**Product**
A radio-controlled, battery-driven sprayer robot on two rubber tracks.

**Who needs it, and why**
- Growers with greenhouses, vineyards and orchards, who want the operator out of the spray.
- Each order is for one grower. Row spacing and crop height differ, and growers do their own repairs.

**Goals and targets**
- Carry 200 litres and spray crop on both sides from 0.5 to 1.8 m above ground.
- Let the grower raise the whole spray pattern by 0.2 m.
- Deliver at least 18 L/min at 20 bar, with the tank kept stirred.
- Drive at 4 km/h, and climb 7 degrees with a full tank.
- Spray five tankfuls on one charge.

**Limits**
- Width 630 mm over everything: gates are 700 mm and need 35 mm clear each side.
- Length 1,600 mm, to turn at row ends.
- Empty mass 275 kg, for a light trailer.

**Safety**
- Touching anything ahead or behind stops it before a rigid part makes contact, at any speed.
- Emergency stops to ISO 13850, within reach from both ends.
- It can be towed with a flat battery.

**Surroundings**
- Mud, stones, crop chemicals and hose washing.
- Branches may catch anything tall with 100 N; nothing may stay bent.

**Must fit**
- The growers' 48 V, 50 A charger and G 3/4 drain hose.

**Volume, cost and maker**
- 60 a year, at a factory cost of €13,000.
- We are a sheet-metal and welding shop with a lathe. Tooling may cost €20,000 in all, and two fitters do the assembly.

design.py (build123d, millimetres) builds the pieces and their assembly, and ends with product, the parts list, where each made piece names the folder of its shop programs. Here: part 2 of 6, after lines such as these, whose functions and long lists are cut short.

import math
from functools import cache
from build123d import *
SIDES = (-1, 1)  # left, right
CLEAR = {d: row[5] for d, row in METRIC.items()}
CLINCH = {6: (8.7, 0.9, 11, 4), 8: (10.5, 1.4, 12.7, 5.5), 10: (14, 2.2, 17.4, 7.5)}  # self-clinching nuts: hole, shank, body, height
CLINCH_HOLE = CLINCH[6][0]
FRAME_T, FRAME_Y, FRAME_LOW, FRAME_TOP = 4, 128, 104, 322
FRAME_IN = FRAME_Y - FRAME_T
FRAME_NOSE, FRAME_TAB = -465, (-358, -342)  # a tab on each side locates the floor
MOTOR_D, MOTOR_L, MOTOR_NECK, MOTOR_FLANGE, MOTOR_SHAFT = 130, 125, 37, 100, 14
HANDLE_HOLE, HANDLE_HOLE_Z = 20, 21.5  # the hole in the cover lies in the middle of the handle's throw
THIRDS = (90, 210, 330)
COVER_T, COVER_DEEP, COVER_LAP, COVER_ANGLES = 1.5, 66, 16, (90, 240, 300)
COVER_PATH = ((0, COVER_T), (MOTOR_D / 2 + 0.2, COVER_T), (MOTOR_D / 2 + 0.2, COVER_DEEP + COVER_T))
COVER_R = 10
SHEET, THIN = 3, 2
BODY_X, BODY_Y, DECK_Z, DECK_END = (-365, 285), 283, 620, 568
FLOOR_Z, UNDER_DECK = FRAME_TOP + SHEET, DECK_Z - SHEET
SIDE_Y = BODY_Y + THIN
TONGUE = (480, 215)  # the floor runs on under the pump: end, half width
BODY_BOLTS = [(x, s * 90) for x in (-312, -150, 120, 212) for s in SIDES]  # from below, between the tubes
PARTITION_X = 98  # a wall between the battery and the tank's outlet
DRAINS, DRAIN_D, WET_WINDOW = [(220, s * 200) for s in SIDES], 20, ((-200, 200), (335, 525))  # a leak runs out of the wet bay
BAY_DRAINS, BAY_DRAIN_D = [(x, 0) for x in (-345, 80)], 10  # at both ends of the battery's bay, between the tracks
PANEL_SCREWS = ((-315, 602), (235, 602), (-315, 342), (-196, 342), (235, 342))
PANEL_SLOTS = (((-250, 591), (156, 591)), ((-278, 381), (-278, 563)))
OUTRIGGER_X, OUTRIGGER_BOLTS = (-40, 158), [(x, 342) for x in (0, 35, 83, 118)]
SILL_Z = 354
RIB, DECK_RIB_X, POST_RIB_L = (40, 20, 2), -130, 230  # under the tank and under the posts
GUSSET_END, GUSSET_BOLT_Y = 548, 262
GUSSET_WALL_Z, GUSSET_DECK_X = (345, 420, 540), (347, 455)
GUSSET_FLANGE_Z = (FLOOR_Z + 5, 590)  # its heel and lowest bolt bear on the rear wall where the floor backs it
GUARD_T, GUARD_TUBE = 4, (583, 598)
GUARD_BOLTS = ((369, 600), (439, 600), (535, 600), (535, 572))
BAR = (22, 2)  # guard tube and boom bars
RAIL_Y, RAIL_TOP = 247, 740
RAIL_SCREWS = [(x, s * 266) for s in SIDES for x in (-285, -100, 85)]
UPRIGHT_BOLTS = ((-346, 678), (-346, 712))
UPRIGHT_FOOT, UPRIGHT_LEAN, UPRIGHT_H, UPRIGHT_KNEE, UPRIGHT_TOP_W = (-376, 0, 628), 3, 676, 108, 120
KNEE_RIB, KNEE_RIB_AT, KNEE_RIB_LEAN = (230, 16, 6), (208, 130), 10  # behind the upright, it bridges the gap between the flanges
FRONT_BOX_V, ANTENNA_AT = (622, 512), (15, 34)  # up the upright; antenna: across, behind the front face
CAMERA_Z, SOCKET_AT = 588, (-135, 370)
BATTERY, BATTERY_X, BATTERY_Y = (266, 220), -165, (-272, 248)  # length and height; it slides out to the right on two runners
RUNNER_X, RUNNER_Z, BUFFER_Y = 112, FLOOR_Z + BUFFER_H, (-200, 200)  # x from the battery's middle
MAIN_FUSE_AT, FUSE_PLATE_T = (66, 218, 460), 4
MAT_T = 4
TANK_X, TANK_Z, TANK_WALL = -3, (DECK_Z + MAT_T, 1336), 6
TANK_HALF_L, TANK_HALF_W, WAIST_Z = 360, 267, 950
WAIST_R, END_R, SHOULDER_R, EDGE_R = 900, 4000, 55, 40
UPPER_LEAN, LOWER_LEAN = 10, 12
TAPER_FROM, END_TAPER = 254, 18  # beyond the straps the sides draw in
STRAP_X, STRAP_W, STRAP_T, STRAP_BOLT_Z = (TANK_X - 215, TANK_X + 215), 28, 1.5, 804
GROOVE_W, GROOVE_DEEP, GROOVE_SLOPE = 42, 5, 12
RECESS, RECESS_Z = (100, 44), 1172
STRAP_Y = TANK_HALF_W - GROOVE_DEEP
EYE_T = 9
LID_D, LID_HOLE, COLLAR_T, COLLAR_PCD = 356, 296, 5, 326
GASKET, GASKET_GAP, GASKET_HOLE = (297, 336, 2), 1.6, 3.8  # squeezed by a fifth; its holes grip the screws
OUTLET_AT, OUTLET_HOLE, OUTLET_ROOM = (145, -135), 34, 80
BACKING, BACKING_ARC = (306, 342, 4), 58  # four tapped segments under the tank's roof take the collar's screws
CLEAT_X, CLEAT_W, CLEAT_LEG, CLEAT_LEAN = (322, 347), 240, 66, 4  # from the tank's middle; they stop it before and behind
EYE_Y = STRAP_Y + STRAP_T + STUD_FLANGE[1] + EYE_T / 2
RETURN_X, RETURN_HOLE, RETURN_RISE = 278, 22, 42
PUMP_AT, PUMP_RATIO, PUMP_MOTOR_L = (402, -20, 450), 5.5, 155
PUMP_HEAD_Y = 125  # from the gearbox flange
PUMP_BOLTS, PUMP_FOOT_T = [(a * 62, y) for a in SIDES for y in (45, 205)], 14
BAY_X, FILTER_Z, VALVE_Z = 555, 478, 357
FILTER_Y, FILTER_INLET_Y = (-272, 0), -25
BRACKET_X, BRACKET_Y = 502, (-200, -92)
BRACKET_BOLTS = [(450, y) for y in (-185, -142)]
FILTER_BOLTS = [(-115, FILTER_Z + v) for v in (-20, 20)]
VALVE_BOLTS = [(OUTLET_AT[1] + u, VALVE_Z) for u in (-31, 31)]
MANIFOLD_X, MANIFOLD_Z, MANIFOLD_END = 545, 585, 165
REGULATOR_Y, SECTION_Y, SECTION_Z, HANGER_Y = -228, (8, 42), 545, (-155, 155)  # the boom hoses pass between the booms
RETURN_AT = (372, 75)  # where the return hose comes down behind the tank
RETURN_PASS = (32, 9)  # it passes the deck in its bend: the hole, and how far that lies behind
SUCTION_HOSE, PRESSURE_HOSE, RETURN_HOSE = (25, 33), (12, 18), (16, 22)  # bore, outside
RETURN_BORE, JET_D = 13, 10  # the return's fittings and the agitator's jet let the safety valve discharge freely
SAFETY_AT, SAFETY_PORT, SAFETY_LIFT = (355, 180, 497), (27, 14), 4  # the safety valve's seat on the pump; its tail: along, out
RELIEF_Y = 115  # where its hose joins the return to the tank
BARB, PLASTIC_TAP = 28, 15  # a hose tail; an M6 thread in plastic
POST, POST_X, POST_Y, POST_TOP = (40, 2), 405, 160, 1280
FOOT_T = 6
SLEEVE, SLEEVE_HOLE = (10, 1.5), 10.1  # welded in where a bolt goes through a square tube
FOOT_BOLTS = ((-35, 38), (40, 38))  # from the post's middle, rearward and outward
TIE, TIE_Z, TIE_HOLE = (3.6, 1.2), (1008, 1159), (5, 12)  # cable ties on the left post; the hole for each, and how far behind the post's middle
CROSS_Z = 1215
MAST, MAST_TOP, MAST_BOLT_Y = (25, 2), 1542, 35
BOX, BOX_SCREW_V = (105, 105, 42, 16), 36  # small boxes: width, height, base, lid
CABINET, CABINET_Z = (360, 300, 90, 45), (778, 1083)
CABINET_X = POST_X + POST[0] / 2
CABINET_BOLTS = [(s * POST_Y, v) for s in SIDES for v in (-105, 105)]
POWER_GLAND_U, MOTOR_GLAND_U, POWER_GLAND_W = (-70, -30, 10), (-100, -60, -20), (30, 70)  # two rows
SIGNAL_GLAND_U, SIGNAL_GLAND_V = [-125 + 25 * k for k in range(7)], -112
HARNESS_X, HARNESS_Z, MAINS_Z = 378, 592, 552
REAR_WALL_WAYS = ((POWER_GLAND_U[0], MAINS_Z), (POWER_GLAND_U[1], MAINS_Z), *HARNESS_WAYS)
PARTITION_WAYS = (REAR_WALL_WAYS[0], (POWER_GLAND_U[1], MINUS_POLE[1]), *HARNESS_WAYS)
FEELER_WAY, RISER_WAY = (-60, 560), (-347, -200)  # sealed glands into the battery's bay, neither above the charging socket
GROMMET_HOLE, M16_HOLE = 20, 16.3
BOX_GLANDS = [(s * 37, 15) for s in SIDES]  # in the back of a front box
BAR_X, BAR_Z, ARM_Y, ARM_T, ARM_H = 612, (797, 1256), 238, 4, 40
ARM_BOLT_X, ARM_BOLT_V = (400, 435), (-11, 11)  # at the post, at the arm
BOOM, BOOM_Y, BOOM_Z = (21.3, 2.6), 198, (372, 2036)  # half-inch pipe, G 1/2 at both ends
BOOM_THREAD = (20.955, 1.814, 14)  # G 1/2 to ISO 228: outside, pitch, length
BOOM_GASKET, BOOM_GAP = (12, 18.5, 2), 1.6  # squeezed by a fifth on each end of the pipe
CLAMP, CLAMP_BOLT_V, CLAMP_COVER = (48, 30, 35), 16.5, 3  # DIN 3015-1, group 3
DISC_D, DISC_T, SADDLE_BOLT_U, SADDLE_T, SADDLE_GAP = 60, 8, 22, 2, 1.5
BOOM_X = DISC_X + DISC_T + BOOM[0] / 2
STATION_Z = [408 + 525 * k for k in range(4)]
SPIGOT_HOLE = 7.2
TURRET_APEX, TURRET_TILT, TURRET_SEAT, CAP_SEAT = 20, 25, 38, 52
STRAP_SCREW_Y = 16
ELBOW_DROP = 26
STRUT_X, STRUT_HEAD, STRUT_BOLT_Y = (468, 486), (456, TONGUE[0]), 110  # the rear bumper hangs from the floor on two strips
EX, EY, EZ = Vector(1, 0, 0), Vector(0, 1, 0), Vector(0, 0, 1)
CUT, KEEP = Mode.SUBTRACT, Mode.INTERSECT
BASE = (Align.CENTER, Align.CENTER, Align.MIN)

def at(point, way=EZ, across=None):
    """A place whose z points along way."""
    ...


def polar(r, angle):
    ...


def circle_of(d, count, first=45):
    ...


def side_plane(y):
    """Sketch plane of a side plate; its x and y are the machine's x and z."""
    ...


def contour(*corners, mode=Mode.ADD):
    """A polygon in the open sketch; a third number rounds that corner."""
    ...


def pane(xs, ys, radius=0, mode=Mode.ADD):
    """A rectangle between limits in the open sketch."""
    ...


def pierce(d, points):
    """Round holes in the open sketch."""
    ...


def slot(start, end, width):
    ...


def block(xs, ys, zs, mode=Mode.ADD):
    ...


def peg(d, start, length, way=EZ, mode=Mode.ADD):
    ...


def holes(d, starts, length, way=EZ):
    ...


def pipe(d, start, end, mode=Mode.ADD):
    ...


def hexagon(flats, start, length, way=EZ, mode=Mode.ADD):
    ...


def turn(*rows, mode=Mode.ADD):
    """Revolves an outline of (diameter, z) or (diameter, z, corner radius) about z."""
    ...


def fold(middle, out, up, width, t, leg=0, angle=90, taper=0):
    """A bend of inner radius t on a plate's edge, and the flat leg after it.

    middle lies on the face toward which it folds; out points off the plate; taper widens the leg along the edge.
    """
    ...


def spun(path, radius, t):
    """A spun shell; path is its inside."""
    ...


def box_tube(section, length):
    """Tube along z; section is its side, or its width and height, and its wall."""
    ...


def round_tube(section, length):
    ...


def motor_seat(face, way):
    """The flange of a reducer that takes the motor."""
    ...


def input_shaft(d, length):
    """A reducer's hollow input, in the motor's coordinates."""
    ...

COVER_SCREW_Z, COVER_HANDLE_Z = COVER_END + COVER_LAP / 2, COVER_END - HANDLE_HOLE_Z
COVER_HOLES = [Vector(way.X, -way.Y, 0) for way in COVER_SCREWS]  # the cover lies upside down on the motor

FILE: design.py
@cache
def make_brake_cover():
    with BuildPart() as cover:
        add(spun(COVER_PATH, COVER_R, COVER_T))
        with Locations(*[Plane((0, 0, COVER_SCREW_Z), z_dir=way).location for way in COVER_HOLES]):
            Cylinder(CLEAR[4] / 2, MOTOR_D, align=BASE, mode=CUT)
        peg(HANDLE_HOLE, (0, 0, COVER_HANDLE_Z), MOTOR_D, -EY, CUT)
    return cover.part


# ---------------------------------------------------------------- body

FLAT_Y = BODY_Y - 2 * SHEET  # where the bends of floor and deck begin
FLANGE_X = (BODY_X[0] + THIN + 1, BODY_X[1] - THIN - 1)
BATTERY_FEET = [(BATTERY_X + a * RUNNER_X, y) for a in SIDES for y in BUFFER_Y]
STRUT_BOLTS = [(sum(STRUT_HEAD) / 2, s * STRUT_BOLT_Y) for s in SIDES]
PUMP_FEET = [(PUMP_AT[0] + x, PUMP_AT[1] + y) for x, y in PUMP_BOLTS]
POST_FEET = [(POST_X + x, s * (POST_Y + y)) for s in SIDES for x, y in FOOT_BOLTS]
GUSSET_DECK_BOLTS = [(x, s * GUSSET_BOLT_Y) for s in SIDES for x in GUSSET_DECK_X]
GUSSET_WALL_BOLTS = [(s * GUSSET_BOLT_Y, z) for s in SIDES for z in GUSSET_WALL_Z]


def make_floor():
    end, half = TONGUE
    tabs = ((FLANGE_X[0], OUTRIGGER_X[0] - 8), (OUTRIGGER_X[1] + 8, FLANGE_X[1]))
    with BuildPart() as floor:
        with BuildSketch(Plane.XY.offset(FRAME_TOP)):
            pane(BODY_X, (-FLAT_Y, FLAT_Y))
            contour((BODY_X[1], -FLAT_Y + 20), (end - 60, -half), (end, -half, 15), (end, half, 15), (end - 60, half), (BODY_X[1], FLAT_Y - 20))
            for s in SIDES:  # room for the outriggers' bends
                pane((OUTRIGGER_X[0] - 2, OUTRIGGER_X[1] + 2), (s * (FLAT_Y - 4), s * BODY_Y), mode=CUT)
                pane((FRAME_TAB[0] - 0.5, FRAME_TAB[1] + 0.5), (s * (FRAME_IN - 0.5), s * (FRAME_Y + 0.5)), mode=CUT)
            pierce(CLINCH[10][0], BODY_BOLTS)
            pierce(CLINCH_HOLE, STRUT_BOLTS)
            pierce(DRAIN_D, DRAINS)
            pierce(BAY_DRAIN_D, BAY_DRAINS)
            pierce(CLEAR[8], BATTERY_FEET + PUMP_FEET + BRACKET_BOLTS)
        extrude(amount=SHEET)
        for s in SIDES:
            for xs in tabs:
                fold((sum(xs) / 2, s * FLAT_Y, FLOOR_Z), s * EY, EZ, xs[1] - xs[0], SHEET, SILL_Z - FLOOR_Z - SHEET)
            holes(CLINCH_HOLE, [(x, s * BODY_Y, z) for x, z in PANEL_SCREWS if z < SILL_Z], SHEET, -s * EY)
    return floor.part


def make_deck():
    wide = BODY_X[1] + 1
    with BuildPart() as deck:
        with BuildSketch(Plane.XY.offset(UNDER_DECK)):
            pane((BODY_X[0], wide), (-FLAT_Y, FLAT_Y))
            pane((wide, DECK_END), (-SIDE_Y, SIDE_Y), 3)
            pierce(CLINCH_HOLE, RAIL_SCREWS)
            pierce(CLEAR[8], GUSSET_DECK_BOLTS + POST_FEET)
            pierce(CLEAR[6], [(MANIFOLD_X, y) for y in HANGER_Y])
            pierce(OUTLET_ROOM, [OUTLET_AT])
            pierce(29, [(MANIFOLD_X, REGULATOR_Y)])
            pierce(RETURN_PASS[0], [(RETURN_AT[0] + RETURN_PASS[1], RETURN_AT[1])])
            pierce(M16_HOLE, [RISER_WAY])
            slot((HARNESS_X, SIGNAL_GLAND_U[1]), (HARNESS_X, 5), 20)
            pane([CABINET_X + w + s * 20 for s, w in zip(SIDES, POWER_GLAND_W)], (MOTOR_GLAND_U[0] - 20, POWER_GLAND_U[-1] + 18), 12, CUT)
        extrude(amount=SHEET)
        for s in SIDES:
            fold((sum(FLANGE_X) / 2, s * FLAT_Y, UNDER_DECK), s * EY, -EZ, FLANGE_X[1] - FLANGE_X[0], SHEET, 23)
            holes(CLINCH_HOLE, [(x, s * BODY_Y, z) for x, z in PANEL_SCREWS if z > SILL_Z], SHEET, -s * EY)
    return deck.part


DECK_RIB_L = 2 * FLAT_Y


@cache
def make_rib(length):
    return box_tube(RIB, length)


WALL = ((-BODY_Y, BODY_Y), (FLOOR_Z, UNDER_DECK))  # between floor and deck; a wall's x and y are the machine's y and z


def make_front_wall():
    with BuildPart() as wall:
        with BuildSketch():
            pane(*WALL, 2)
            pierce(M16_HOLE, [(0, CAMERA_Z), FEELER_WAY])
            pierce(30.3, [SOCKET_AT])
        extrude(amount=THIN)
    return wall.part


def make_partition():
    with BuildPart() as wall:
        with BuildSketch():
            pane(*WALL)
            for s in SIDES:  # room for the outriggers and the deck's flanges
                pane((s * (FLAT_Y - 4), s * BODY_Y), (FLOOR_Z, SILL_Z + 1), mode=CUT)
                pane((s * FLAT_Y, s * BODY_Y), (UNDER_DECK - 27, UNDER_DECK), mode=CUT)
            pierce(GROMMET_HOLE, PARTITION_WAYS)
        extrude(amount=THIN)
    return wall.part


def make_rear_wall():
    with BuildPart() as wall:
        with BuildSketch():
            pane(*WALL, 2)
            pane(*WET_WINDOW, 25, CUT)
            pierce(CLEAR[8], GUSSET_WALL_BOLTS)
            pierce(GROMMET_HOLE, REAR_WALL_WAYS)
        extrude(amount=THIN)
    return wall.part


FUSE, FUSE_EAR = (40, 70, 36), 41
FUSE_SCREWS = [(0, s * FUSE_EAR) for s in SIDES]


def make_fuse_plate():
    """Its edge at +x is welded to the partition; the main fuse faces the right side panel."""
    root = PARTITION_X - MAIN_FUSE_AT[0]
    with BuildPart() as plate:
        with BuildSketch():
            contour((root, -55), (root, 55), (-22, 55, 6), (-22, -55, 6))
        extrude(amount=FUSE_PLATE_T)
        holes(4, FUSE_SCREWS, FUSE_PLATE_T)
    return plate.part


@cache
def make_cleat():
    """x is measured from the tank's middle; its leg leans as the tank's end does."""
    with BuildPart() as cleat:
        block(CLEAT_X, (-CLEAT_W / 2, CLEAT_W / 2), (0, SHEET))
        fold((CLEAT_X[1], 0, SHEET), EX, EZ, CLEAT_W, SHEET, CLEAT_LEG, 90 - CLEAT_LEAN)
    return cleat.part


@cache
def make_outrigger():
    """Stiffens the floor over the track; x is 0 at its middle."""
    t, half = FRAME_T, (OUTRIGGER_X[1] - OUTRIGGER_X[0]) / 2
    with BuildPart() as outrigger:
        with BuildSketch(Plane.XY.offset(FRAME_TOP - t)):
            contour((-half, BODY_Y - 2 * t), (-half, FRAME_Y + 6, 10), (half, FRAME_Y + 6, 10), (half, BODY_Y - 2 * t))
        extrude(amount=t)
        fold((0, BODY_Y - 2 * t, FRAME_TOP), EY, EZ, 2 * half, t, SILL_Z - FRAME_TOP - t)
        holes(CLINCH[8][0], [(x - sum(OUTRIGGER_X) / 2, BODY_Y, z) for x, z in OUTRIGGER_BOLTS], t, -EY)
    return outrigger.part


@cache
def make_side_panel():
    with BuildPart() as panel:
        with BuildSketch():
            pane(BODY_X, (FRAME_TOP + 2, DECK_Z - 2), 3)
            pierce(CLEAR[6], PANEL_SCREWS)
            pierce(CLEAR[8], OUTRIGGER_BOLTS)
            for start, end in PANEL_SLOTS:
                slot(start, end, 6)
        extrude(amount=THIN)
    return panel.part


def make_right_gusset():
    inner = SIDE_Y - SHEET
    front, top = BODY_X[1] + 2 * SHEET, UNDER_DECK - 2 * SHEET
    with BuildPart() as gusset:
        with BuildSketch(side_plane(inner)):
            contour((front, top), (front, FRAME_TOP + 2), (300, FRAME_TOP + 2), (GUSSET_END, 566, 10), (GUSSET_END, top, 3))
            contour((320, 553, 3), (320, 384, 3), (494, 553, 3), mode=CUT)
            pierce(CLEAR[8], GUARD_BOLTS)
        extrude(amount=SHEET, dir=EY)
        fold((front, inner, sum(GUSSET_FLANGE_Z) / 2), -EX, -EY, GUSSET_FLANGE_Z[1] - GUSSET_FLANGE_Z[0], SHEET, 34)
        fold((410, inner, top), EZ, -EY, 210, SHEET, 34)
        holes(CLEAR[8], [(BODY_X[1], GUSSET_BOLT_Y, z) for z in GUSSET_WALL_Z], SHEET, EX)
        holes(CLEAR[8], [(x, GUSSET_BOLT_Y, UNDER_DECK) for x in GUSSET_DECK_X], SHEET, -EZ)
    return gusset.part


def make_left_gusset():
    return mirror(make_right_gusset(), Plane.XZ)


@cache
def make_guard_strip():
    with BuildPart() as strip:
        with BuildSketch():
            contour((288, 587, 2), (522, 587, 3), (522, 552, 3), (536, 552, 5), (618, 600, 10), (596, 616, 12), (288, 616, 2))
            pierce(CLEAR[8], GUARD_BOLTS)
            pierce(CLEAR[6], [(301, GUARD_BOLTS[0][1])])
            pierce(BAR[0] + 0.3, [GUARD_TUBE])
        extrude(amount=GUARD_T)
    return strip.part


def make_guard_tube():
    return round_tube(BAR, 2 * (SIDE_Y + GUARD_T))


def make_right_rail():
    """A channel that opens outward: screwed to the deck below, holding the strap bolts above."""
    web, low, top = RAIL_Y + SHEET, DECK_Z + 2 * SHEET, RAIL_TOP - 2 * SHEET
    front, flange_end = BODY_X[0], 250
    with BuildPart() as rail:
        with BuildSketch(side_plane(RAIL_Y)):
            contour((front, low), (flange_end, low), (364, top, 8), (front, top))
            contour((-292, 664, 3), (215, 664, 5), (276, 712, 5), (-292, 712, 3), mode=CUT)
            slot((-317, 667), (-317, 709), 7)
            pierce(CLEAR[8], UPRIGHT_BOLTS)
        extrude(amount=SHEET, dir=EY)
        for z, out in ((low, -EZ), (top, EZ)):
            fold(((front + flange_end) / 2, web, z), out, EY, flange_end - front, SHEET, BODY_Y - web - SHEET)
        holes(CLEAR[6], [(x, y, DECK_Z) for x, y in RAIL_SCREWS if y > 0], SHEET)
        holes(CLEAR[8], [(x, EYE_Y, RAIL_TOP) for x in STRAP_X], SHEET, -EZ)
    return rail.part


def make_left_rail():
    return mirror(make_right_rail(), Plane.XZ)


UPRIGHT = Pos(UPRIGHT_FOOT) * Rot(0, -UPRIGHT_LEAN, 0) * at((0, 0, 0), -EX, -EY)  # z forward, y up its front face


def make_upright():
    half, top = RAIL_Y - 2 * SHEET, UPRIGHT_TOP_W / 2
    with BuildPart() as upright:
        with BuildSketch():
            contour((-half, 0), (half, 0), (half, UPRIGHT_KNEE), (top, UPRIGHT_H - 2 * SHEET), (-top, UPRIGHT_H - 2 * SHEET), (-half, UPRIGHT_KNEE))
            contour((-165, 60, 25), (165, 60, 25), (165, 130, 25), (70, 420, 25), (-70, 420, 25), (-165, 130, 25), mode=CUT)
            pierce(CLEAR[4], [(0, v + s * BOX_SCREW_V) for v in FRONT_BOX_V for s in SIDES])
            pierce(22, [(u, v + up) for v in FRONT_BOX_V for u, up in BOX_GLANDS])
        extrude(amount=-SHEET)
        fold((0, UPRIGHT_H - 2 * SHEET, -SHEET), EY, -EZ, UPRIGHT_TOP_W - 16, SHEET, 42)
        peg(12.3, (-ANTENNA_AT[0], UPRIGHT_H, -ANTENNA_AT[1]), SHEET, -EY, CUT)
        for s in SIDES:
            fold((s * half, UPRIGHT_KNEE / 2 - 3, -SHEET), s * EX, -EZ, UPRIGHT_KNEE - 6, SHEET, 44)
            knee, head = Vector(s * half, UPRIGHT_KNEE, -SHEET), Vector(s * top, UPRIGHT_H - 2 * SHEET, -SHEET)
            out = (head - knee).normalized().cross(EZ) * s
            fold((knee + head) / 2, out, -EZ, (head - knee).length - 24, SHEET, 18, taper=s * 8)
            holes(CLEAR[8], [(UPRIGHT.inverse() * Pos(x, -s * RAIL_Y, z)).position for x, z in UPRIGHT_BOLTS], SHEET, -s * EX)
    return upright.part


@cache
def make_knee_rib():
    """Its straight edge, on y = 0, is welded to the upright."""
    half, deep, t = KNEE_RIB[0] / 2, *KNEE_RIB[1:]
    with BuildPart() as rib:
        with BuildSketch():
            contour((-half, 0), (half, 0), (half, t, 2), (55, deep, 20), (-55, deep, 20), (-half, t, 2))
        extrude(amount=t)
    return rib.part


# ---------------------------------------------------------------- tank


def tank_side(lean, inset=0):
    """Where the waist's arc ends (y, z), above for a positive lean."""
    y, z = polar(WAIST_R - inset, lean)
    return TANK_HALF_W - WAIST_R + y, WAIST_Z + z


def side_at(lean, z, inset=0):
    """Half the tank's width at height z, on a straight part of its side."""
    y, start = tank_side(lean, inset)
    return y - (z - start) * math.tan(math.radians(lean))


def tank_section(x, inset, narrow=0):
    top, low = TANK_Z[1] - inset, TANK_Z[0] + inset
    upper, shoulder, lower, heel, waist = ((y - narrow, z) for y, z in (
        tank_side(UPPER_LEAN, inset), (side_at(UPPER_LEAN, top, inset), top), tank_side(-LOWER_LEAN, inset), (side_at(-LOWER_LEAN, low, inset), low),
        (TANK_HALF_W - inset, WAIST_Z)))
    with BuildSketch(Plane.YZ.offset(x)) as section:
        with BuildLine():
            FilletPolyline(upper, shoulder, (0, top), radius=SHOULDER_R - inset)
            FilletPolyline(lower, heel, (0, low), radius=SHOULDER_R - inset)
            ThreePointArc(upper, waist, lower)
            mirror(about=Plane.YZ)
        make_face()
    return section.sketch


def strap_groove(x, inset):
    half = GROOVE_W / 2 + inset * math.tan(math.atan2(GROOVE_DEEP, GROOVE_SLOPE) / 2)
    reach = half + 2 * GROOVE_SLOPE
    stations = ((-reach, -GROOVE_DEEP), (-half, GROOVE_DEEP), (half, GROOVE_DEEP), (reach, -GROOVE_DEEP))
    with BuildPart() as groove:
        extrude(tank_section(x - reach, -4 * GROOVE_DEEP), amount=2 * reach, dir=EX)
        loft([tank_section(x + along, inset + deep) for along, deep in stations], ruled=True, mode=CUT)
    return groove.part


def tank_recess(s, inset):
    out = Vector(0, *polar(1, UPPER_LEAN))
    face = Plane((TANK_X, s * side_at(UPPER_LEAN, RECESS_Z), RECESS_Z), EX, (0, s * out.Y, out.Z))
    grown = 2 * inset * math.tan(math.atan2(GROOVE_DEEP, GROOVE_SLOPE) / 2)
    with BuildPart() as recess:
        for deep, more in ((GROOVE_DEEP, grown), (-GROOVE_DEEP, grown + 4 * GROOVE_SLOPE)):
            with BuildSketch(face.offset(-inset - deep)):
                RectangleRounded(RECESS[0] + more, RECESS[1] + more, 3 + more / 2)
        loft()
    return recess.part


@cache
def tank_body(inset):
    """The tank as a solid, inset from its outside: a barrel with crowned ends."""
    start, end = TAPER_FROM - inset * math.tan(math.radians(END_TAPER / 2)), TANK_HALF_L + 10
    with BuildPart() as body:
        extrude(tank_section(TANK_X, inset), amount=start, both=True)
        for s in SIDES:
            loft([tank_section(TANK_X + s * x, inset, (x - start) * math.tan(math.radians(END_TAPER))) for x in (start, end)], ruled=True)
        for s in SIDES:
            peg(2 * (END_R - inset), (TANK_X + s * (TANK_HALF_L - END_R), -400, WAIST_Z), 800, EY, KEEP)
        ends = faces().sort_by(Axis.X)
        fillet(ends[0].edges() + ends[-1].edges(), EDGE_R - inset)
        add([strap_groove(x, inset) for x in STRAP_X] + [tank_recess(s, inset) for s in SIDES], mode=CUT)
    return body.part


COLLAR_SCREWS = [(TANK_X + x, y) for x, y in circle_of(COLLAR_PCD, 8, 22.5)]


def make_tank():
    with BuildPart() as tank:
        add(tank_body(0))
        add(tank_body(TANK_WALL), mode=CUT)
        for d, points in ((LID_HOLE, [(TANK_X, 0)]), (RETURN_HOLE + 0.5, [(RETURN_X, 0)]), (CLEAR[4], COLLAR_SCREWS)):
            holes(d, [(*p, TANK_Z[1]) for p in points], 2 * TANK_WALL, -EZ)
        peg(OUTLET_HOLE, (*OUTLET_AT, TANK_Z[0]), 2 * TANK_WALL, mode=CUT)
    return tank.part


def make_tank_mat():
    with BuildPart() as mat:
        with BuildSketch():
            RectangleRounded(2 * CLEAT_X[0] - 12, 430, 20)
            pierce(OUTLET_ROOM, [(OUTLET_AT[0] - TANK_X, OUTLET_AT[1])])
        extrude(amount=MAT_T)
    return mat.part


@cache
def make_strap():
    """Hangs straight from the tank's waist; its studs are welded on outside, so that the face toward the tank is smooth."""
    top = TANK_Z[1] - GROOVE_DEEP
    upper, end = tank_side(UPPER_LEAN, GROOVE_DEEP), STRAP_BOLT_Z - STRAP_W / 2
    with BuildPart() as strap:
        with BuildSketch(Plane.YZ):
            with BuildLine():
                Line((STRAP_Y, end), (STRAP_Y, WAIST_Z))
                TangentArc((STRAP_Y, WAIST_Z), upper, tangent=(0, 1))
                FilletPolyline(upper, (side_at(UPPER_LEAN, top, GROOVE_DEEP), top), (0, top), radius=SHOULDER_R - GROOVE_DEEP)
                mirror(about=Plane.YZ)
                offset(amount=STRAP_T, side=Side.RIGHT)
            make_face()
        extrude(amount=STRAP_W / 2, both=True)
        fillet(edges().filter_by(Axis.Y).group_by(Axis.Z)[0], 6)
    return strap.part


EYE_BOLT_L = 90


@cache
def make_eye_bolt():
    """DIN 444 B M8; the eye's middle is the origin."""
    with BuildPart() as bolt:
        peg(18, (0, -EYE_T / 2, 0), EYE_T, EY)
        peg(8, (0, 0, 0), EYE_BOLT_L, -EZ)
        peg(8.1, (0, -EYE_T / 2, 0), EYE_T, EY, CUT)
    return bolt.part


LID_THREAD = 284


def make_lid_gasket():
    with BuildPart() as gasket:
        with BuildSketch():
            Circle(GASKET[1] / 2)
            pierce(GASKET[0], [(0, 0)])
            pierce(GASKET_HOLE, circle_of(COLLAR_PCD, 8, 22.5))
        extrude(amount=GASKET[2])
    return gasket.part


BACKING_TAPS = [polar(COLLAR_PCD / 2, s * 22.5) for s in SIDES]


@cache
def make_backing():
    bore, outside, t = BACKING
    with BuildPart() as backing:
        with BuildSketch():
            Circle(outside / 2)
            Circle(bore / 2, mode=CUT)
            contour((0, 0), polar(outside, -BACKING_ARC / 2), polar(outside, BACKING_ARC / 2), mode=KEEP)
            fillet(vertices(), 4)
        extrude(amount=t)
        holes(4, BACKING_TAPS, t)
    return backing.part


def make_lid_collar():
    """z = 0 is the underside of its flange, as for lid and basket."""
    with BuildPart() as collar:
        turn((LID_THREAD, COLLAR_T), (LID_D, COLLAR_T, 2), (LID_D, 0), (LID_HOLE - 1, 0), (LID_HOLE - 1, -26), (264, -26), (264, -22), (LID_THREAD, -22))
        holes(CLEAR[4], circle_of(COLLAR_PCD, 8, 22.5), COLLAR_T)
    return collar.part


def make_lid():
    with BuildPart() as lid:
        with BuildSketch(Plane.XZ):
            with BuildLine():
                rim = LID_D / 2 - 3
                Polyline((0, 26), (LID_THREAD / 2 - 12, 10), (LID_THREAD / 2 - 12, -14), (LID_THREAD / 2, -14), (LID_THREAD / 2, 9),
                         (rim - 4, 9), (rim - 4, COLLAR_T), (rim, COLLAR_T), (rim, 12))
                TangentArc((0, 30), (rim, 12), tangent=(1, 0))
                Line((0, 30), (0, 26))
            make_face()
        revolve(axis=Axis.Z)
        for plane in (Plane.XZ, Plane.YZ):  # cross grip
            with BuildSketch(plane):
                contour((-110, 19), (0, 27), (110, 19), (102, 50, 6), (-102, 50, 6))
            extrude(amount=12, both=True)
        peg(8, (0, 0, 20), 40, mode=CUT)  # breather
    return lid.part


def make_basket():
    """Filling strainer"""
    with BuildPart() as basket:
        turn((0, -200), (220, -200), (262, -22), (280, -22), (280, -19), (258, -19), (216, -198), (0, -198))
        with Locations((0, 0, -200)), GridLocations(16, 0, 9, 1):
            Box(2, 140, 6, mode=CUT)
    return basket.part


def barb(hose, start, way):
    """A hose tail; the hose is pushed on up to start."""
    peg(hose[0], start, BARB, way)


OUTLET_DROP = 24  # from the tank's underside to the root of the hose tail


def make_outlet():
    """Bulkhead fitting; z = 0 is the tank's underside."""
    with BuildPart() as outlet:
        peg(52, (0, 0, TANK_WALL), 4)
        peg(OUTLET_HOLE - 1, (0, 0, TANK_WALL), TANK_WALL + OUTLET_DROP, -EZ)
        barb(SUCTION_HOSE, (0, 0, -OUTLET_DROP), -EZ)
        peg(20, (0, 0, TANK_WALL + 4), 70, -EZ, CUT)
    return outlet.part


RETURN_REACH = 14


def make_return_elbow():
    with BuildPart() as elbow:
        hexagon(32, (0, 0, 0), 22)
        turn((0, -22), (RETURN_HOLE, -22), (RETURN_HOLE, 0), (24, 0), (24, RETURN_RISE + 11, 10), (0, RETURN_RISE + 11))
        peg(20, (0, 0, RETURN_RISE), RETURN_REACH, EX)
        barb(RETURN_HOSE, (RETURN_REACH, 0, RETURN_RISE), EX)
        peg(14, (0, 0, -22), RETURN_RISE + 29, mode=CUT)
        peg(RETURN_BORE, (0, 0, RETURN_RISE), RETURN_REACH + BARB, EX, CUT)
    return elbow.part


def make_agitator():
    """Dip pipe with a jet at its foot."""
    with BuildPart() as agitator:
        hexagon(30, (0, 0, 0), 22, -EZ)
        peg(20, (0, 0, 0), 640, -EZ)
        peg(18, (0, 0, -625), 55, -EX)
        peg(RETURN_HOLE, (0, 0, 0), 18, -EZ, CUT)
        peg(14, (0, 0, 0), 632, -EZ, CUT)
        peg(JET_D, (0, 0, -625), 55, -EX, CUT)
    return agitator.part


# ---------------------------------------------------------------- pump, filter, valves and hoses

PUMP_INLET = Vector(BAY_X, 90, FILTER_Z)  # roots of the hose tails
PUMP_OUTLET = Vector(PUMP_AT[0], 175, 532)
DAMPER_AT = Vector(535, 205, 478)

def air_damper():
    with BuildPart() as damper:
        turn((0, -42), (104, -42, 32), (104, -7), (124, -7), (124, 7), (104, 7), (104, 42, 32), (0, 42))
    return damper.part


def make_pump_body():
    """Three-diaphragm pump with its planetary gearbox and air damper; the origin is the middle of the motor flange."""
    heads, base = Vector(0, PUMP_HEAD_Y, 0), FLOOR_Z - PUMP_AT[2]
    inlet, outlet, damper = (point - Vector(PUMP_AT) for point in (PUMP_INLET, PUMP_OUTLET, DAMPER_AT))
    corner, safety = inlet + EY * 16, Vector(SAFETY_AT) - Vector(PUMP_AT)
    tee, elbow = Vector(0, safety.Y - 20, outlet.Z), safety - EY * 20  # the delivery branches to the safety valve
    with BuildPart() as pump:
        peg(96, (0, 6, 0), 60, EY)
        peg(116, (0, 60, 0), 130, EY)
        for angle in THIRDS:
            u, v = polar(1, angle)
            way = Vector(u, 0, v)
            with Locations(Plane(heads + way * 30, EY, way).location):
                Cylinder(38, 42, align=BASE)
            with Locations(Plane(heads + way * 70, EY, way).location):
                Cylinder(48, 22, align=BASE)
                Cylinder(34, 30, align=BASE)
                with PolarLocations(41, 4, 45):
                    Cylinder(6, 28, align=BASE)
        for y in sorted({y for _, y in PUMP_BOLTS}):
            toward = math.copysign(1, PUMP_HEAD_Y - y)
            block((-76, 76), (y - toward * 13, y + toward * 24), (base, base + PUMP_FOOT_T))
            block((-40, 40), (y + toward * 17, y + toward * 24), (base, -30))
        holes(8, [(*p, base) for p in PUMP_BOLTS], PUMP_FOOT_T)
        pipe(28, Vector(0, corner.Y, 0), corner)
        peg(36, inlet, 34, EY)
        barb(SUCTION_HOSE, inlet, -EY)
        peg(22, (0, PUMP_HEAD_Y, outlet.Z), outlet.Y - PUMP_HEAD_Y, EY)
        barb(PRESSURE_HOSE, outlet, EY)
        pipe(18, tee, elbow)
        peg(30, safety, 32, -EY)
        pipe(24, Vector(0, 170, 0), damper)
        add(at(damper, EY) * air_damper())
        motor_seat((0, 0, 0), -EY)
        peg(24.1, (0, 0, 0), 56, EY, CUT)
        peg(76.1, (0, 35.9, 0), 20.2, EY, CUT)
        peg(25.1, (0, 56, 0), 120.1, EY, CUT)
        peg(52, (0, PUMP_HEAD_Y - 21, 0), 42, EY, CUT)
        peg(20, inlet - EY * BARB, BARB + 16, EY, CUT)
        peg(9, (0, PUMP_HEAD_Y, outlet.Z), outlet.Y + BARB - PUMP_HEAD_Y, EY, CUT)
        peg(BOOM_THREAD[0], safety, BOOM_THREAD[2], -EY, CUT)
        peg(12, safety, 26, -EY, CUT)
        peg(12, (0, PUMP_HEAD_Y, outlet.Z), tee.Y + 8 - PUMP_HEAD_Y, EY, CUT)
        pipe(11, tee, elbow, CUT)
    return pump.part


SAFETY_SEAT, POPPET_STEM = 16, (8, 44)


def make_safety_valve():
    """Its G 1/2 inlet screws into the pump's delivery, ahead of every valve; its setting is sealed under the cap"""
    along, out = SAFETY_PORT
    with BuildPart() as valve:
        peg(BOOM_THREAD[0], (0, 0, 0), BOOM_ENGAGED, -EZ)
        hexagon(27, (0, 0, 0), 10)
        turn((0, 0), (26, 0), (26, 62, 2), (0, 62))
        hexagon(19, (0, 0, 62), 12)
        peg(18, (0, 0, along), out, EX)
        barb(PRESSURE_HOSE, (out, 0, along), EX)
        peg(8, (0, 0, SAFETY_SEAT), SAFETY_SEAT + BOOM_ENGAGED, -EZ, CUT)
        peg(21, (0, 0, SAFETY_SEAT), 20, mode=CUT)
        peg(POPPET_STEM[0] + 0.1, (0, 0, SAFETY_SEAT), POPPET_STEM[1] + SAFETY_LIFT, mode=CUT)
        peg(9, (0, 0, along), out + BARB, EX, CUT)
    return valve.part


def make_safety_poppet():
    with BuildPart() as poppet:
        peg(11, (0, 0, SAFETY_SEAT), 3)
        peg(POPPET_STEM[0], (0, 0, SAFETY_SEAT), POPPET_STEM[1])
    return poppet.part


def make_pump_crank():
    """Planet carrier and eccentric shaft, in the motor's coordinates."""
    with BuildPart() as crank:
        peg(76, (0, 0, -36), 20, -EZ)
        peg(25, (0, 0, -36), 140, -EZ)
        peg(40, (4, 0, 20 - PUMP_HEAD_Y), 40, -EZ)
        peg(17, (0, 0, -36), 17, -EZ, CUT)
    return crank.part


def make_pump_pinion():
    return input_shaft(16, 48)


def make_filter_bracket():
    """Carries the suction filter and the selector valve"""
    foot = BRACKET_X - SHEET
    with BuildPart() as bracket:
        with BuildSketch(Plane.XY.offset(FLOOR_Z)):
            contour((foot, BRACKET_Y[0]), (foot, BRACKET_Y[1]), (435, BRACKET_Y[1], 5), (435, BRACKET_Y[0], 5))
            pierce(CLINCH[8][0], BRACKET_BOLTS)
            slot(STRUT_BOLTS[0], (STRUT_BOLTS[0][0], BRACKET_Y[1] + 5), 14)  # room for a nut in the floor
        extrude(amount=SHEET)
        fold((foot, sum(BRACKET_Y) / 2, FLOOR_Z + SHEET), EX, EZ, BRACKET_Y[1] - BRACKET_Y[0], SHEET, 182)
        holes(CLEAR[6], [(BRACKET_X, *p) for p in FILTER_BOLTS + VALVE_BOLTS], SHEET, EX)
        peg(SUCTION_HOSE[1] + 3, (BRACKET_X, OUTLET_AT[1], VALVE_Z), SHEET, EX, CUT)
    return bracket.part


BRACKET_FACE = BRACKET_X + SHEET
FILTER_CAP_L, FILTER_INLET_Z = 34, FILTER_Z - 38


def make_filter_body():
    """It lies along z, which is the machine's y; its own y points down."""
    start, end = FILTER_Y[0] + FILTER_CAP_L, FILTER_Y[1]
    lug = BRACKET_FACE - BAY_X
    with BuildPart() as body:
        turn((0, start), (100, start, 5), (100, start + 33, 3), (86, start + 33), (86, -110, 8), (66, -100), (66, end, 14), (0, end))
        with Locations((0, 0, start + 17)), PolarLocations(50, 10, 18):
            Box(6, 8, 22)
        for z in (start + 40, start + 50):  # beads behind the ring nut
            turn((80, z), (91, z, 1.5), (91, z + 4, 1.5), (80, z + 4))
        block((lug, 0), (-30, 30), (FILTER_BOLTS[0][0] - 12, FILTER_BOLTS[0][0] + 12))
        peg(34, (0, 0, FILTER_INLET_Y), FILTER_Z - FILTER_INLET_Z, EY)
        barb(SUCTION_HOSE, (0, FILTER_Z - FILTER_INLET_Z, FILTER_INLET_Y), EY)
        barb(SUCTION_HOSE, (0, 0, end), EZ)
        peg(50, (0, 0, start), end - start - 10, mode=CUT)
        peg(20, (0, 0, end - 10), BARB + 10, mode=CUT)
        peg(20, (0, 0, FILTER_INLET_Y), FILTER_Z - FILTER_INLET_Z + BARB, EY, CUT)
        holes(6, [(lug, FILTER_Z - z, y) for y, z in FILTER_BOLTS], PLASTIC_TAP, EX)
    return body.part


def make_filter_cap():
    """The yellow cap, with the strainer that it carries."""
    start = FILTER_Y[0]
    with BuildPart() as cap:
        turn((0, start), (76, start, 4), (76, start + FILTER_CAP_L), (50, start + FILTER_CAP_L), (50, start + 50), (36, start + 50),
             (36, FILTER_Y[1] - 10), (32, FILTER_Y[1] - 10), (32, start + 40), (0, start + 40))
        holes(40, [(*p, start) for p in circle_of(105, 6, 0)], FILTER_CAP_L - 5)  # finger flutes
        with Locations((0, 0, -95)), PolarLocations(17, 12):
            Box(6, 3, 160, mode=CUT)
    return cap.part


VALVE_AT = Vector(BAY_X, OUTLET_AT[1], VALVE_Z)
VALVE_FACE, VALVE_PORT, VALVE_R = BRACKET_FACE - BAY_X, 32, 16


def make_valve_body():
    """Selector valve: tank at the front, pump to the right, drain to the left."""
    with BuildPart() as body:
        peg(48, (-24, 0, 0), 46, EX)
        peg(36, (VALVE_FACE, 0, 0), 30, EX)
        block((VALVE_FACE, VALVE_FACE + PLASTIC_TAP), (-40, 40), (-12, 12))
        peg(36, (0, -60, 0), 60 + VALVE_PORT, EY)
        barb(SUCTION_HOSE, (VALVE_FACE, 0, 0), -EX)
        barb(SUCTION_HOSE, (0, VALVE_PORT, 0), EY)
        peg(2 * VALVE_R + 0.1, (-VALVE_R - 0.05, 0, 0), 2 * VALVE_R + 0.1, EX, CUT)
        peg(12.1, (0, 0, 0), 22, EX, CUT)
        peg(20, (0, 0, 0), BARB - VALVE_FACE, -EX, CUT)
        peg(20, (0, -60, 0), 60 + VALVE_PORT + BARB, EY, CUT)
        peg(26, (0, -60, 0), 14, EY, CUT)
        holes(6, [(VALVE_FACE, y - VALVE_AT.Y, 0) for y, _ in VALVE_BOLTS], PLASTIC_TAP, EX)
    return body.part


def make_valve_lever():
    """The lever, with the L-ported plug on its stem."""
    with BuildPart() as lever:
        peg(2 * VALVE_R, (-VALVE_R, 0, 0), 2 * VALVE_R, EX)
        peg(12, (0, 0, 0), 24, EX)
        with BuildSketch(Plane.YZ.offset(22.5)):
            Circle(14)
            SlotOverall(76, 13, rotation=90)
        extrude(amount=15)
        peg(20, (-VALVE_R, 0, 0), VALVE_R + 8, EX, CUT)
        peg(20, (0, 0, 0), VALVE_R, EY, CUT)
    return lever.part


def make_drain_nipple():
    """One thread sits in the valve, the other takes the grower's hose."""
    with BuildPart() as nipple:
        peg(26, (0, 0, -12), 36)
        hexagon(32, (0, 0, 0), 10)
        peg(19, (0, 0, -12), 36, mode=CUT)
    return nipple.part


SECTION_REACH, RETURN_PORT, REGULATOR_TOP = 22, 34, 50
COIL = (30, 52)
DELIVERY_Z, RETURN_GALLERY_X, STRAINER_Y = -21, -20, -35  # from the supply gallery
REGULATOR_SEAT, REGULATOR_LIFT, REGULATOR_STEM, REGULATOR_NECK = 10, 1.5, 12, (28, 1.5)  # the neck's thread is M28 x 1.5


def make_manifold():
    """Control unit. The pump feeds a gallery along y with the gauge; it leads through the pressure filter to the two section valves,
    and ends under the regulator's seat. What passes that seat or the safety valve runs back to the tank."""
    up, drop, chamber = UNDER_DECK - MANIFOLD_Z, SECTION_Z - MANIFOLD_Z, REGULATOR_SEAT + 6
    returns = ((RETURN_AT[1], RETURN_HOSE, RETURN_BORE), (RELIEF_Y, PRESSURE_HOSE, 9))
    with BuildPart() as unit:
        block((-13, 13), (REGULATOR_Y, MANIFOLD_END), (-13, 13))
        block((-13, 13), (STRAINER_Y, SECTION_Y[1]), (DELIVERY_Z - 11, 0))
        block((RETURN_GALLERY_X - 10, 0), (REGULATOR_Y, RELIEF_Y + 10), (-13, 13))
        block((RETURN_GALLERY_X - 10, 0), (REGULATOR_Y - 10, REGULATOR_Y + 10), (-13, chamber + 10))
        barb(PRESSURE_HOSE, (0, MANIFOLD_END, 0), EY)
        peg(40, (0, REGULATOR_Y, -30), 30 + up - 3)
        peg(REGULATOR_NECK[0], (0, REGULATOR_Y, 0), REGULATOR_TOP)
        for y in HANGER_Y:
            peg(16, (0, y, 0), up)
        peg(36, (0, STRAINER_Y, 17), 77, -EZ)
        peg(50, (-4, -90, -20), 26, EX)  # gauge
        for y in SECTION_Y:
            peg(32, (0, y, 18), 18 - drop + 14, -EZ)
            peg(COIL[0], (-10, y, DELIVERY_Z), COIL[1] - 10, -EX)
            peg(18, (0, y, drop), SECTION_REACH, EX)
            barb(PRESSURE_HOSE, (SECTION_REACH, y, drop), EX)
        for y, size, _ in returns:
            peg(size[1], (0, y, 0), RETURN_PORT, -EX)
            barb(size, (-RETURN_PORT, y, 0), -EX)
        # Supply, filter and delivery
        peg(9, (0, REGULATOR_Y - 4, 0), MANIFOLD_END + BARB - REGULATOR_Y + 4, EY, CUT)
        peg(24, (0, STRAINER_Y, 6), 58, -EZ, CUT)
        peg(9, (0, STRAINER_Y, DELIVERY_Z), SECTION_Y[1] - STRAINER_Y, EY, CUT)
        holes(11, [(0, y, DELIVERY_Z + 6) for y in SECTION_Y], DELIVERY_Z + 11 - drop, -EZ)
        holes(7, [(0, y, drop) for y in SECTION_Y], SECTION_REACH + BARB, EX)
        # Regulator and return
        peg(8, (0, REGULATOR_Y, 0), REGULATOR_SEAT, mode=CUT)
        peg(26, (0, REGULATOR_Y, REGULATOR_SEAT), 14, mode=CUT)
        peg(REGULATOR_STEM + 0.1, (0, REGULATOR_Y, chamber), REGULATOR_TOP, mode=CUT)
        peg(8, (0, REGULATOR_Y, chamber), -RETURN_GALLERY_X, -EX, CUT)
        peg(10, (RETURN_GALLERY_X, REGULATOR_Y, -6), chamber + 11, mode=CUT)
        peg(9, (RETURN_GALLERY_X, REGULATOR_Y, 0), RETURN_AT[1] - REGULATOR_Y, EY, CUT)
        peg(14, (RETURN_GALLERY_X, RETURN_AT[1] - 8, 0), RELIEF_Y - RETURN_AT[1] + 14, EY, CUT)
        for y, _, bore in returns:
            peg(bore, (RETURN_GALLERY_X, y, 0), RETURN_PORT + BARB + RETURN_GALLERY_X, -EX, CUT)
        holes(6, [(0, y, up) for y in HANGER_Y], PLASTIC_TAP, -EZ)
    return unit.part


KNOB_H, KNOB_Z, KNOB_SOCKET = 57, DECK_Z + 3, 15


def make_regulator_knob():
    """It screws on the regulator's neck."""
    neck, tip = REGULATOR_NECK[0], MANIFOLD_Z + REGULATOR_SEAT + REGULATOR_LIFT - KNOB_Z
    with BuildPart() as knob:
        turn((neck, 0), (48, 0, 2), (48, 18), (40, 26), (40, 42), (48, 50), (48, KNOB_H), (30, KNOB_H), (30, KNOB_H - 8), (0, KNOB_H - 8),
             (0, tip), (REGULATOR_STEM, tip), (REGULATOR_STEM, KNOB_SOCKET), (neck, KNOB_SOCKET))
        holes(7, [(*p, 44) for p in circle_of(52, 12, 15)], KNOB_H - 44)  # finger flutes
        with Locations((0, 0, 33)), PolarLocations(20, 6):
            Box(4, 3, 26)
    return knob.part


def make_knob_cap():
    with BuildPart() as cap:
        turn((0, -7), (30, -7), (30, 0), (44, 0), (44, 12, 3), (0, 12))
    return cap.part


RETURN_WAY = Vector(RETURN_AT[0] - RETURN_X, RETURN_AT[1]).normalized()
RETURN_START = Vector(RETURN_X, 0, TANK_Z[1] + RETURN_RISE) + RETURN_WAY * RETURN_REACH
ELBOW_REACH, ELBOW_Z = 12, BOOM_Z[0] - ELBOW_DROP
SECTION_OUT = MANIFOLD_X + SECTION_REACH
RELIEF_START = Vector(SAFETY_AT) + (0, *SAFETY_PORT)
# Each hose: its size, its bend radius and the points of its middle line
HOSES = {
    "Tank hose": (SUCTION_HOSE, 90, [(*OUTLET_AT, TANK_Z[0] - OUTLET_DROP), (*OUTLET_AT, VALVE_Z), (BRACKET_FACE, OUTLET_AT[1], VALVE_Z)]),
    "Valve hose": (SUCTION_HOSE, 48, [VALVE_AT + EY * VALVE_PORT, (BAY_X, FILTER_INLET_Y, VALVE_Z), (BAY_X, FILTER_INLET_Y, FILTER_INLET_Z)]),
    "Filter hose": (SUCTION_HOSE, 0, [(BAY_X, FILTER_Y[1], FILTER_Z), PUMP_INLET]),
    "Pump hose": (PRESSURE_HOSE, 45, [PUMP_OUTLET, (PUMP_OUTLET.X, 252, PUMP_OUTLET.Z), (MANIFOLD_X, 252, MANIFOLD_Z), (MANIFOLD_X, MANIFOLD_END, MANIFOLD_Z)]),
    "Return hose": (RETURN_HOSE, 66, [RETURN_START, (*RETURN_AT, RETURN_START.Z), (*RETURN_AT, MANIFOLD_Z), (MANIFOLD_X - RETURN_PORT, RETURN_AT[1], MANIFOLD_Z)]),
    "Left boom hose": (PRESSURE_HOSE, 70, [(SECTION_OUT, SECTION_Y[0], SECTION_Z), (715, SECTION_Y[0], SECTION_Z), (785, 70, 445), (725, 5, 360),
                                           (BOOM_X, -70, ELBOW_Z), (BOOM_X, ELBOW_REACH - BOOM_Y, ELBOW_Z)]),
    "Right boom hose": (PRESSURE_HOSE, 48, [(SECTION_OUT, SECTION_Y[1], SECTION_Z), (665, SECTION_Y[1], SECTION_Z), (680, 10, 430),
                                            (BOOM_X, 0, ELBOW_Z), (BOOM_X, BOOM_Y - ELBOW_REACH, ELBOW_Z)]),
    "Relief hose": (PRESSURE_HOSE, 45, [RELIEF_START, (RELIEF_START.X, RELIEF_START.Y, MANIFOLD_Z), (RELIEF_START.X, RELIEF_Y, MANIFOLD_Z),
                                        (MANIFOLD_X - RETURN_PORT, RELIEF_Y, MANIFOLD_Z)]),
}
HOSE_CLIPS = {SUCTION_HOSE: "Suction clip", PRESSURE_HOSE: "Pressure clip", RETURN_HOSE: "Return clip"}


def make_hose(name):
    size, radius, points = HOSES[name]
    with BuildPart() as hose:
        with BuildLine():
            FilletPolyline(*points, radius=radius) if radius else Line(*points)
        with BuildSketch(Plane(points[0], z_dir=Vector(points[1]) - points[0])):
            Circle(size[1] / 2)
            Circle(size[0] / 2, mode=CUT)
        sweep()
    return hose.part


# ---------------------------------------------------------------- cabinet frame and booms

POST_LOW = DECK_Z + FOOT_T
POST_CABINET_Z = [z + v for z in CABINET_Z for u, v in CABINET_BOLTS if u > 0]
POST_ARM_Z = [z + v for z in BAR_Z for v in ARM_BOLT_V]
CROSS_L, CROSS_TOP = 2 * POST_Y - POST[0], CROSS_Z + POST[0] / 2


@cache
def make_post():
    half = POST[0] / 2
    with BuildPart() as post:
        add(box_tube(POST, POST_TOP - POST_LOW))
        holes(SLEEVE_HOLE, [(-half, 0, z - POST_LOW) for z in POST_CABINET_Z], POST[0], EX)
        holes(SLEEVE_HOLE, [(ARM_BOLT_X[0] - POST_X, -half, z - POST_LOW) for z in POST_ARM_Z], POST[0], EY)
        holes(TIE_HOLE[0], [(TIE_HOLE[1], -half, z - POST_LOW) for z in TIE_Z], POST[0], EY)
    return post.part


@cache
def make_cable_tie():
    """It runs through the post, whose middle is the origin, and round the cable beside it."""
    (wide, t), half = TIE, POST[0] / 2
    x, y, back = HARNESS_X - POST_X, POST_Y + SIGNAL_GLAND_U[0], TIE_HOLE[1] - t / 2
    with BuildPart() as tie:
        for grow, mode in ((t, Mode.ADD), (0, CUT)):
            with BuildSketch():
                contour((back + grow, -half - grow), (back + grow, half + grow), (x - 4 - 1.5 * grow, y + 5.5 + 1.8 * grow, 3 + grow),
                        (-half - grow, -half - grow, 2 * POST[1] + grow))
            extrude(amount=wide / 2, both=True, mode=mode)
        block((-half - 6, -half - 1), (-14, -8), (-3, 3))  # its head
    return tie.part


@cache
def make_sleeve():
    return round_tube(SLEEVE, POST[0])


@cache
def make_post_plug():
    bore = POST[0] - 2 * POST[1]
    with BuildPart() as plug:
        with BuildSketch():
            RectangleRounded(POST[0], POST[0], 2 * POST[1])
        extrude(amount=1.5)
        for angle in range(0, 360, 90):  # four ribbed tongues that the tube bends back
            with BuildSketch(Plane.XZ.rotated((0, 0, angle))):
                pane((bore / 2 - 2.2, bore / 2 - 1), (-10, 0))
                for z in (-3, -6, -9):
                    contour((bore / 2 - 1.5, z), (bore / 2 + 0.3, z + 0.4), (bore / 2 + 0.3, z + 0.8), (bore / 2 - 1.5, z + 0.8))
            extrude(amount=bore / 2 - 4, both=True)
    return plug.part


@cache
def make_post_foot():
    with BuildPart() as foot:
        with BuildSketch():
            pane((FOOT_BOLTS[0][0] - 13, FOOT_BOLTS[1][0] + 13), (-26, FOOT_BOLTS[0][1] + 13), 6)
            pierce(CLEAR[8], FOOT_BOLTS)
            pierce(12, [(0, 0)])  # vents the post for welding and plating
        extrude(amount=FOOT_T)
    return foot.part


def make_cross_member():
    """Its own x points up."""
    with BuildPart() as member:
        add(box_tube(POST, CROSS_L))
        holes(SLEEVE_HOLE, [(-POST[0] / 2, 0, CROSS_L / 2 + s * MAST_BOLT_Y) for s in SIDES], POST[0], EX)
        peg(GROMMET_HOLE, (-POST[0] / 2, 0, CROSS_L / 2), POST[0], EX, CUT)
    return member.part


def make_mast_foot():
    with BuildPart() as foot:
        with BuildSketch():
            RectangleRounded(POST[0], 2 * MAST_BOLT_Y + 24, 6)
            pierce(CLEAR[6], [(0, s * MAST_BOLT_Y) for s in SIDES])
            pierce(GROMMET_HOLE, [(0, 0)])
        extrude(amount=FOOT_T)
    return foot.part


def make_mast():
    return round_tube(MAST, MAST_TOP - CROSS_TOP - FOOT_T)


POST_FACE, ARM_WEB_X = POST_Y + POST[0] / 2, CABINET_X - 8


@cache
def make_arm_bracket():
    """A Z from the post's outer face to the arm; z is 0 at its middle."""
    web, high = ARM_WEB_X, ARM_H + 4
    with BuildPart() as bracket:
        block((web, web + SHEET), (POST_FACE + 2 * SHEET, ARM_Y - 2 * SHEET), (-high / 2, high / 2))
        fold((web, POST_FACE + 2 * SHEET, 0), -EY, -EX, high, SHEET, 26)
        fold((web + SHEET, ARM_Y - 2 * SHEET, 0), EY, EX, high, SHEET, 25)
        for x, y in zip(ARM_BOLT_X, (POST_FACE, ARM_Y - SHEET)):
            holes(CLEAR[6], [(x, y, v) for v in ARM_BOLT_V], SHEET, EY)
    return bracket.part


@cache
def make_arm():
    start, half = ARM_BOLT_X[1] - 11, ARM_H / 2
    with BuildPart() as arm:
        with BuildSketch():
            contour((start, -half, 4), (BAR_X + 18, -half, 17), (BAR_X + 18, half, 17), (start, half, 4))
            pierce(CLEAR[6], [(ARM_BOLT_X[1], v) for v in ARM_BOLT_V])
            pierce(BAR[0] + 0.3, [(BAR_X, 0)])
        extrude(amount=ARM_T)
    return arm.part


@cache
def make_boom_bar():
    return round_tube(BAR, 2 * (ARM_Y + ARM_T))


@cache
def make_tube_plug():
    bore = BAR[0] - 2 * BAR[1]
    with BuildPart() as plug:
        turn((0, 0), (bore - 4, 0), (bore - 4, -11), (bore - 2, -11), (bore - 2, 0), (BAR[0], 0), (BAR[0], 1.5, 1), (0, 1.5))
        for z in (-4, -7, -10):  # ribs that the tube bends back
            turn((bore - 3, z), (bore + 0.6, z + 0.4), (bore + 0.6, z + 0.8), (bore - 3, z + 0.8))
        with Locations((0, 0, -6)), PolarLocations(bore / 2, 4):
            Box(8, 2, 12, mode=CUT)
    return plug.part


CLAMP_BOLTS = [(0, s * CLAMP_BOLT_V) for s in SIDES]
SADDLE_BOLTS = [(s * SADDLE_BOLT_U, 0) for s in SIDES]


@cache
def make_clamp_half():
    """The bar runs along x through the origin."""
    with BuildPart() as half:
        with BuildSketch(Plane.XY.offset(0.5)):
            RectangleRounded(CLAMP[1], CLAMP[0], 3)
            pierce(CLEAR[6], CLAMP_BOLTS)
        extrude(amount=CLAMP[2] / 2 - 0.5)
        peg(BAR[0], (-CLAMP[1], 0, 0), 2 * CLAMP[1], EX, CUT)
    return half.part


@cache
def make_clamp_cover():
    with BuildPart() as cover:
        with BuildSketch():
            RectangleRounded(CLAMP[1], CLAMP[0], 3)
            pierce(CLEAR[6], CLAMP_BOLTS)
        extrude(amount=CLAMP_COVER)
    return cover.part


@cache
def make_clamp_disc():
    with BuildPart() as disc:
        with BuildSketch():
            Circle(DISC_D / 2)
        extrude(amount=DISC_T)
        holes(6, CLAMP_BOLTS + SADDLE_BOLTS, DISC_T)
    return disc.part


@cache
def make_saddle():
    """z = 0 is the disc's face; the ears stand clear of it, so that the bolts squeeze the boom."""
    r, ear = BOOM[0] / 2, SADDLE_GAP + SADDLE_T
    with BuildPart() as saddle:
        with BuildSketch(Plane.XZ):
            pane((-DISC_D / 2, DISC_D / 2), (SADDLE_GAP, ear))
            pane((-r - SADDLE_T, r + SADDLE_T), (SADDLE_GAP, r))
            with Locations((0, r)):
                Circle(r + SADDLE_T)
                Circle(r, mode=CUT)
            pane((-r, r), (-r, r), mode=CUT)
        extrude(amount=22, both=True)
        peg(DISC_D - 1, (0, 0, SADDLE_GAP), DISC_D, mode=KEEP)
        holes(CLEAR[6], SADDLE_BOLTS, ear)
    return saddle.part


@cache
def make_boom():
    """Its ports face +x."""
    length, (thread, _, threaded_l) = BOOM_Z[1] - BOOM_Z[0], BOOM_THREAD
    with BuildPart() as boom:
        add(round_tube(BOOM, length))
        for start in (0, length - threaded_l):
            turn((thread, start), (BOOM[0] + 1, start), (BOOM[0] + 1, start + threaded_l), (thread, start + threaded_l), mode=CUT)
        holes(SPIGOT_HOLE, [(0, 0, z - BOOM_Z[0]) for z in STATION_Z], BOOM[0], EX)
    return boom.part


BOOM_ENGAGED = 12


@cache
def make_boom_cap():
    with BuildPart() as cap:
        turn((0, BOOM_GAP), (BOOM_THREAD[0], BOOM_GAP), (BOOM_THREAD[0], -BOOM_ENGAGED), (27, -BOOM_ENGAGED), (27, 7, 3), (0, 7))
    return cap.part


@cache
def make_boom_elbow():
    with BuildPart() as elbow:
        hexagon(25, (0, 0, -6), BOOM_ENGAGED + 6)
        turn((0, 0), (17, 0), (17, -ELBOW_DROP - 9, 7), (0, -ELBOW_DROP - 9))
        peg(15, (0, 0, -ELBOW_DROP), ELBOW_REACH, EX)
        barb(PRESSURE_HOSE, (ELBOW_REACH, 0, -ELBOW_DROP), EX)
        peg(BOOM_THREAD[0], (0, 0, -BOOM_GAP), BOOM_ENGAGED + BOOM_GAP, mode=CUT)
        peg(10, (0, 0, 0), ELBOW_DROP + 4, -EZ, CUT)
        peg(7, (0, 0, -ELBOW_DROP), ELBOW_REACH + BARB, EX, CUT)
    return elbow.part


TURRET = Pos(TURRET_APEX, 0, 0) * Rot(0, 90 + TURRET_TILT, 0)  # in a nozzle body's coordinates
OUTLETS = [Rot(0, 0, turn_by) * Rot(0, -TURRET_TILT, 0) for turn_by in (0, 120, 240)]  # in the turret's; the first is at work
DOME_X, DOME_TOP, WATERWAY = 38, 55, 4


@cache
def make_nozzle_body():
    """Triple nozzle holder with its anti-drip valve under the dome; the boom runs along z, +x is outward."""
    with BuildPart() as body:
        block((0.5, 15), (-21, 21), (-10, 10))
        peg(20, (0, 0, 0), DOME_X, EX)
        peg(28, (DOME_X, 0, -16), 42)
        peg(36, (DOME_X, 0, 22), 14)
        with Locations((DOME_X, 0, 36)):
            Cone(18, 9, DOME_TOP - 36, align=BASE)
        fillet(edges().filter_by(GeomType.CIRCLE).group_by(Axis.Z)[-2], 20)
        with Locations(TURRET * Pos(0, 0, 16)):
            Cylinder(18, TURRET_SEAT - 16, align=BASE)
            Cylinder(4, TURRET_SEAT - 8, align=BASE)
        peg(BOOM[0], (0, 0, -12), 24, mode=CUT)
        peg(SPIGOT_HOLE - 0.2, (7, 0, 0), 6, EX)
        peg(WATERWAY, (0, 0, 0), TURRET_APEX + CAP_SEAT, EX, CUT)
        peg(4, (0, STRAP_SCREW_Y, 0), 13, EX, CUT)
        peg(8, (DOME_X, 0, DOME_TOP), 7, -EZ, CUT)
    return body.part


@cache
def make_nozzle_strap():
    with BuildPart() as strap:
        peg(BOOM[0] + 7, (0, 0, -10), 20)
        block((-7, 0), (-21, 21), (-10, 10))
        for z in (-10, 7):
            block((-24, 0), (-9, 9), (z, z + 3))
        block((-0.5, 20), (-25, 25), (-12, 12), CUT)
        peg(BOOM[0], (0, 0, -12), 24, mode=CUT)
        peg(CLEAR[4], (0, STRAP_SCREW_Y, 0), 20, -EX, CUT)
        peg(8.4, (-7, STRAP_SCREW_Y, 0), 20, -EX, CUT)
    return strap.part


@cache
def make_dome_button():
    with BuildPart() as button:
        turn((0, -6), (8, -6), (8, 0), (15, 0), (15, 4, 3), (0, 4))
    return button.part


@cache
def make_turret():
    with BuildPart() as turret:
        turn((0, TURRET_SEAT + 0.1), (44, TURRET_SEAT + 0.1), (44, TURRET_SEAT + 6), (20, TURRET_SEAT + 12), (0, TURRET_SEAT + 12))
        with Locations(*[outlet * Pos(0, 0, CAP_SEAT - 6) for outlet in OUTLETS]):
            Cylinder(7.5, 16, align=BASE)
        with Locations(*OUTLETS):
            Cylinder(WATERWAY / 2, CAP_SEAT + 10, align=BASE, mode=CUT)
        peg(8.1, (0, 0, TURRET_SEAT), 8.5, mode=CUT)
    return turret.part
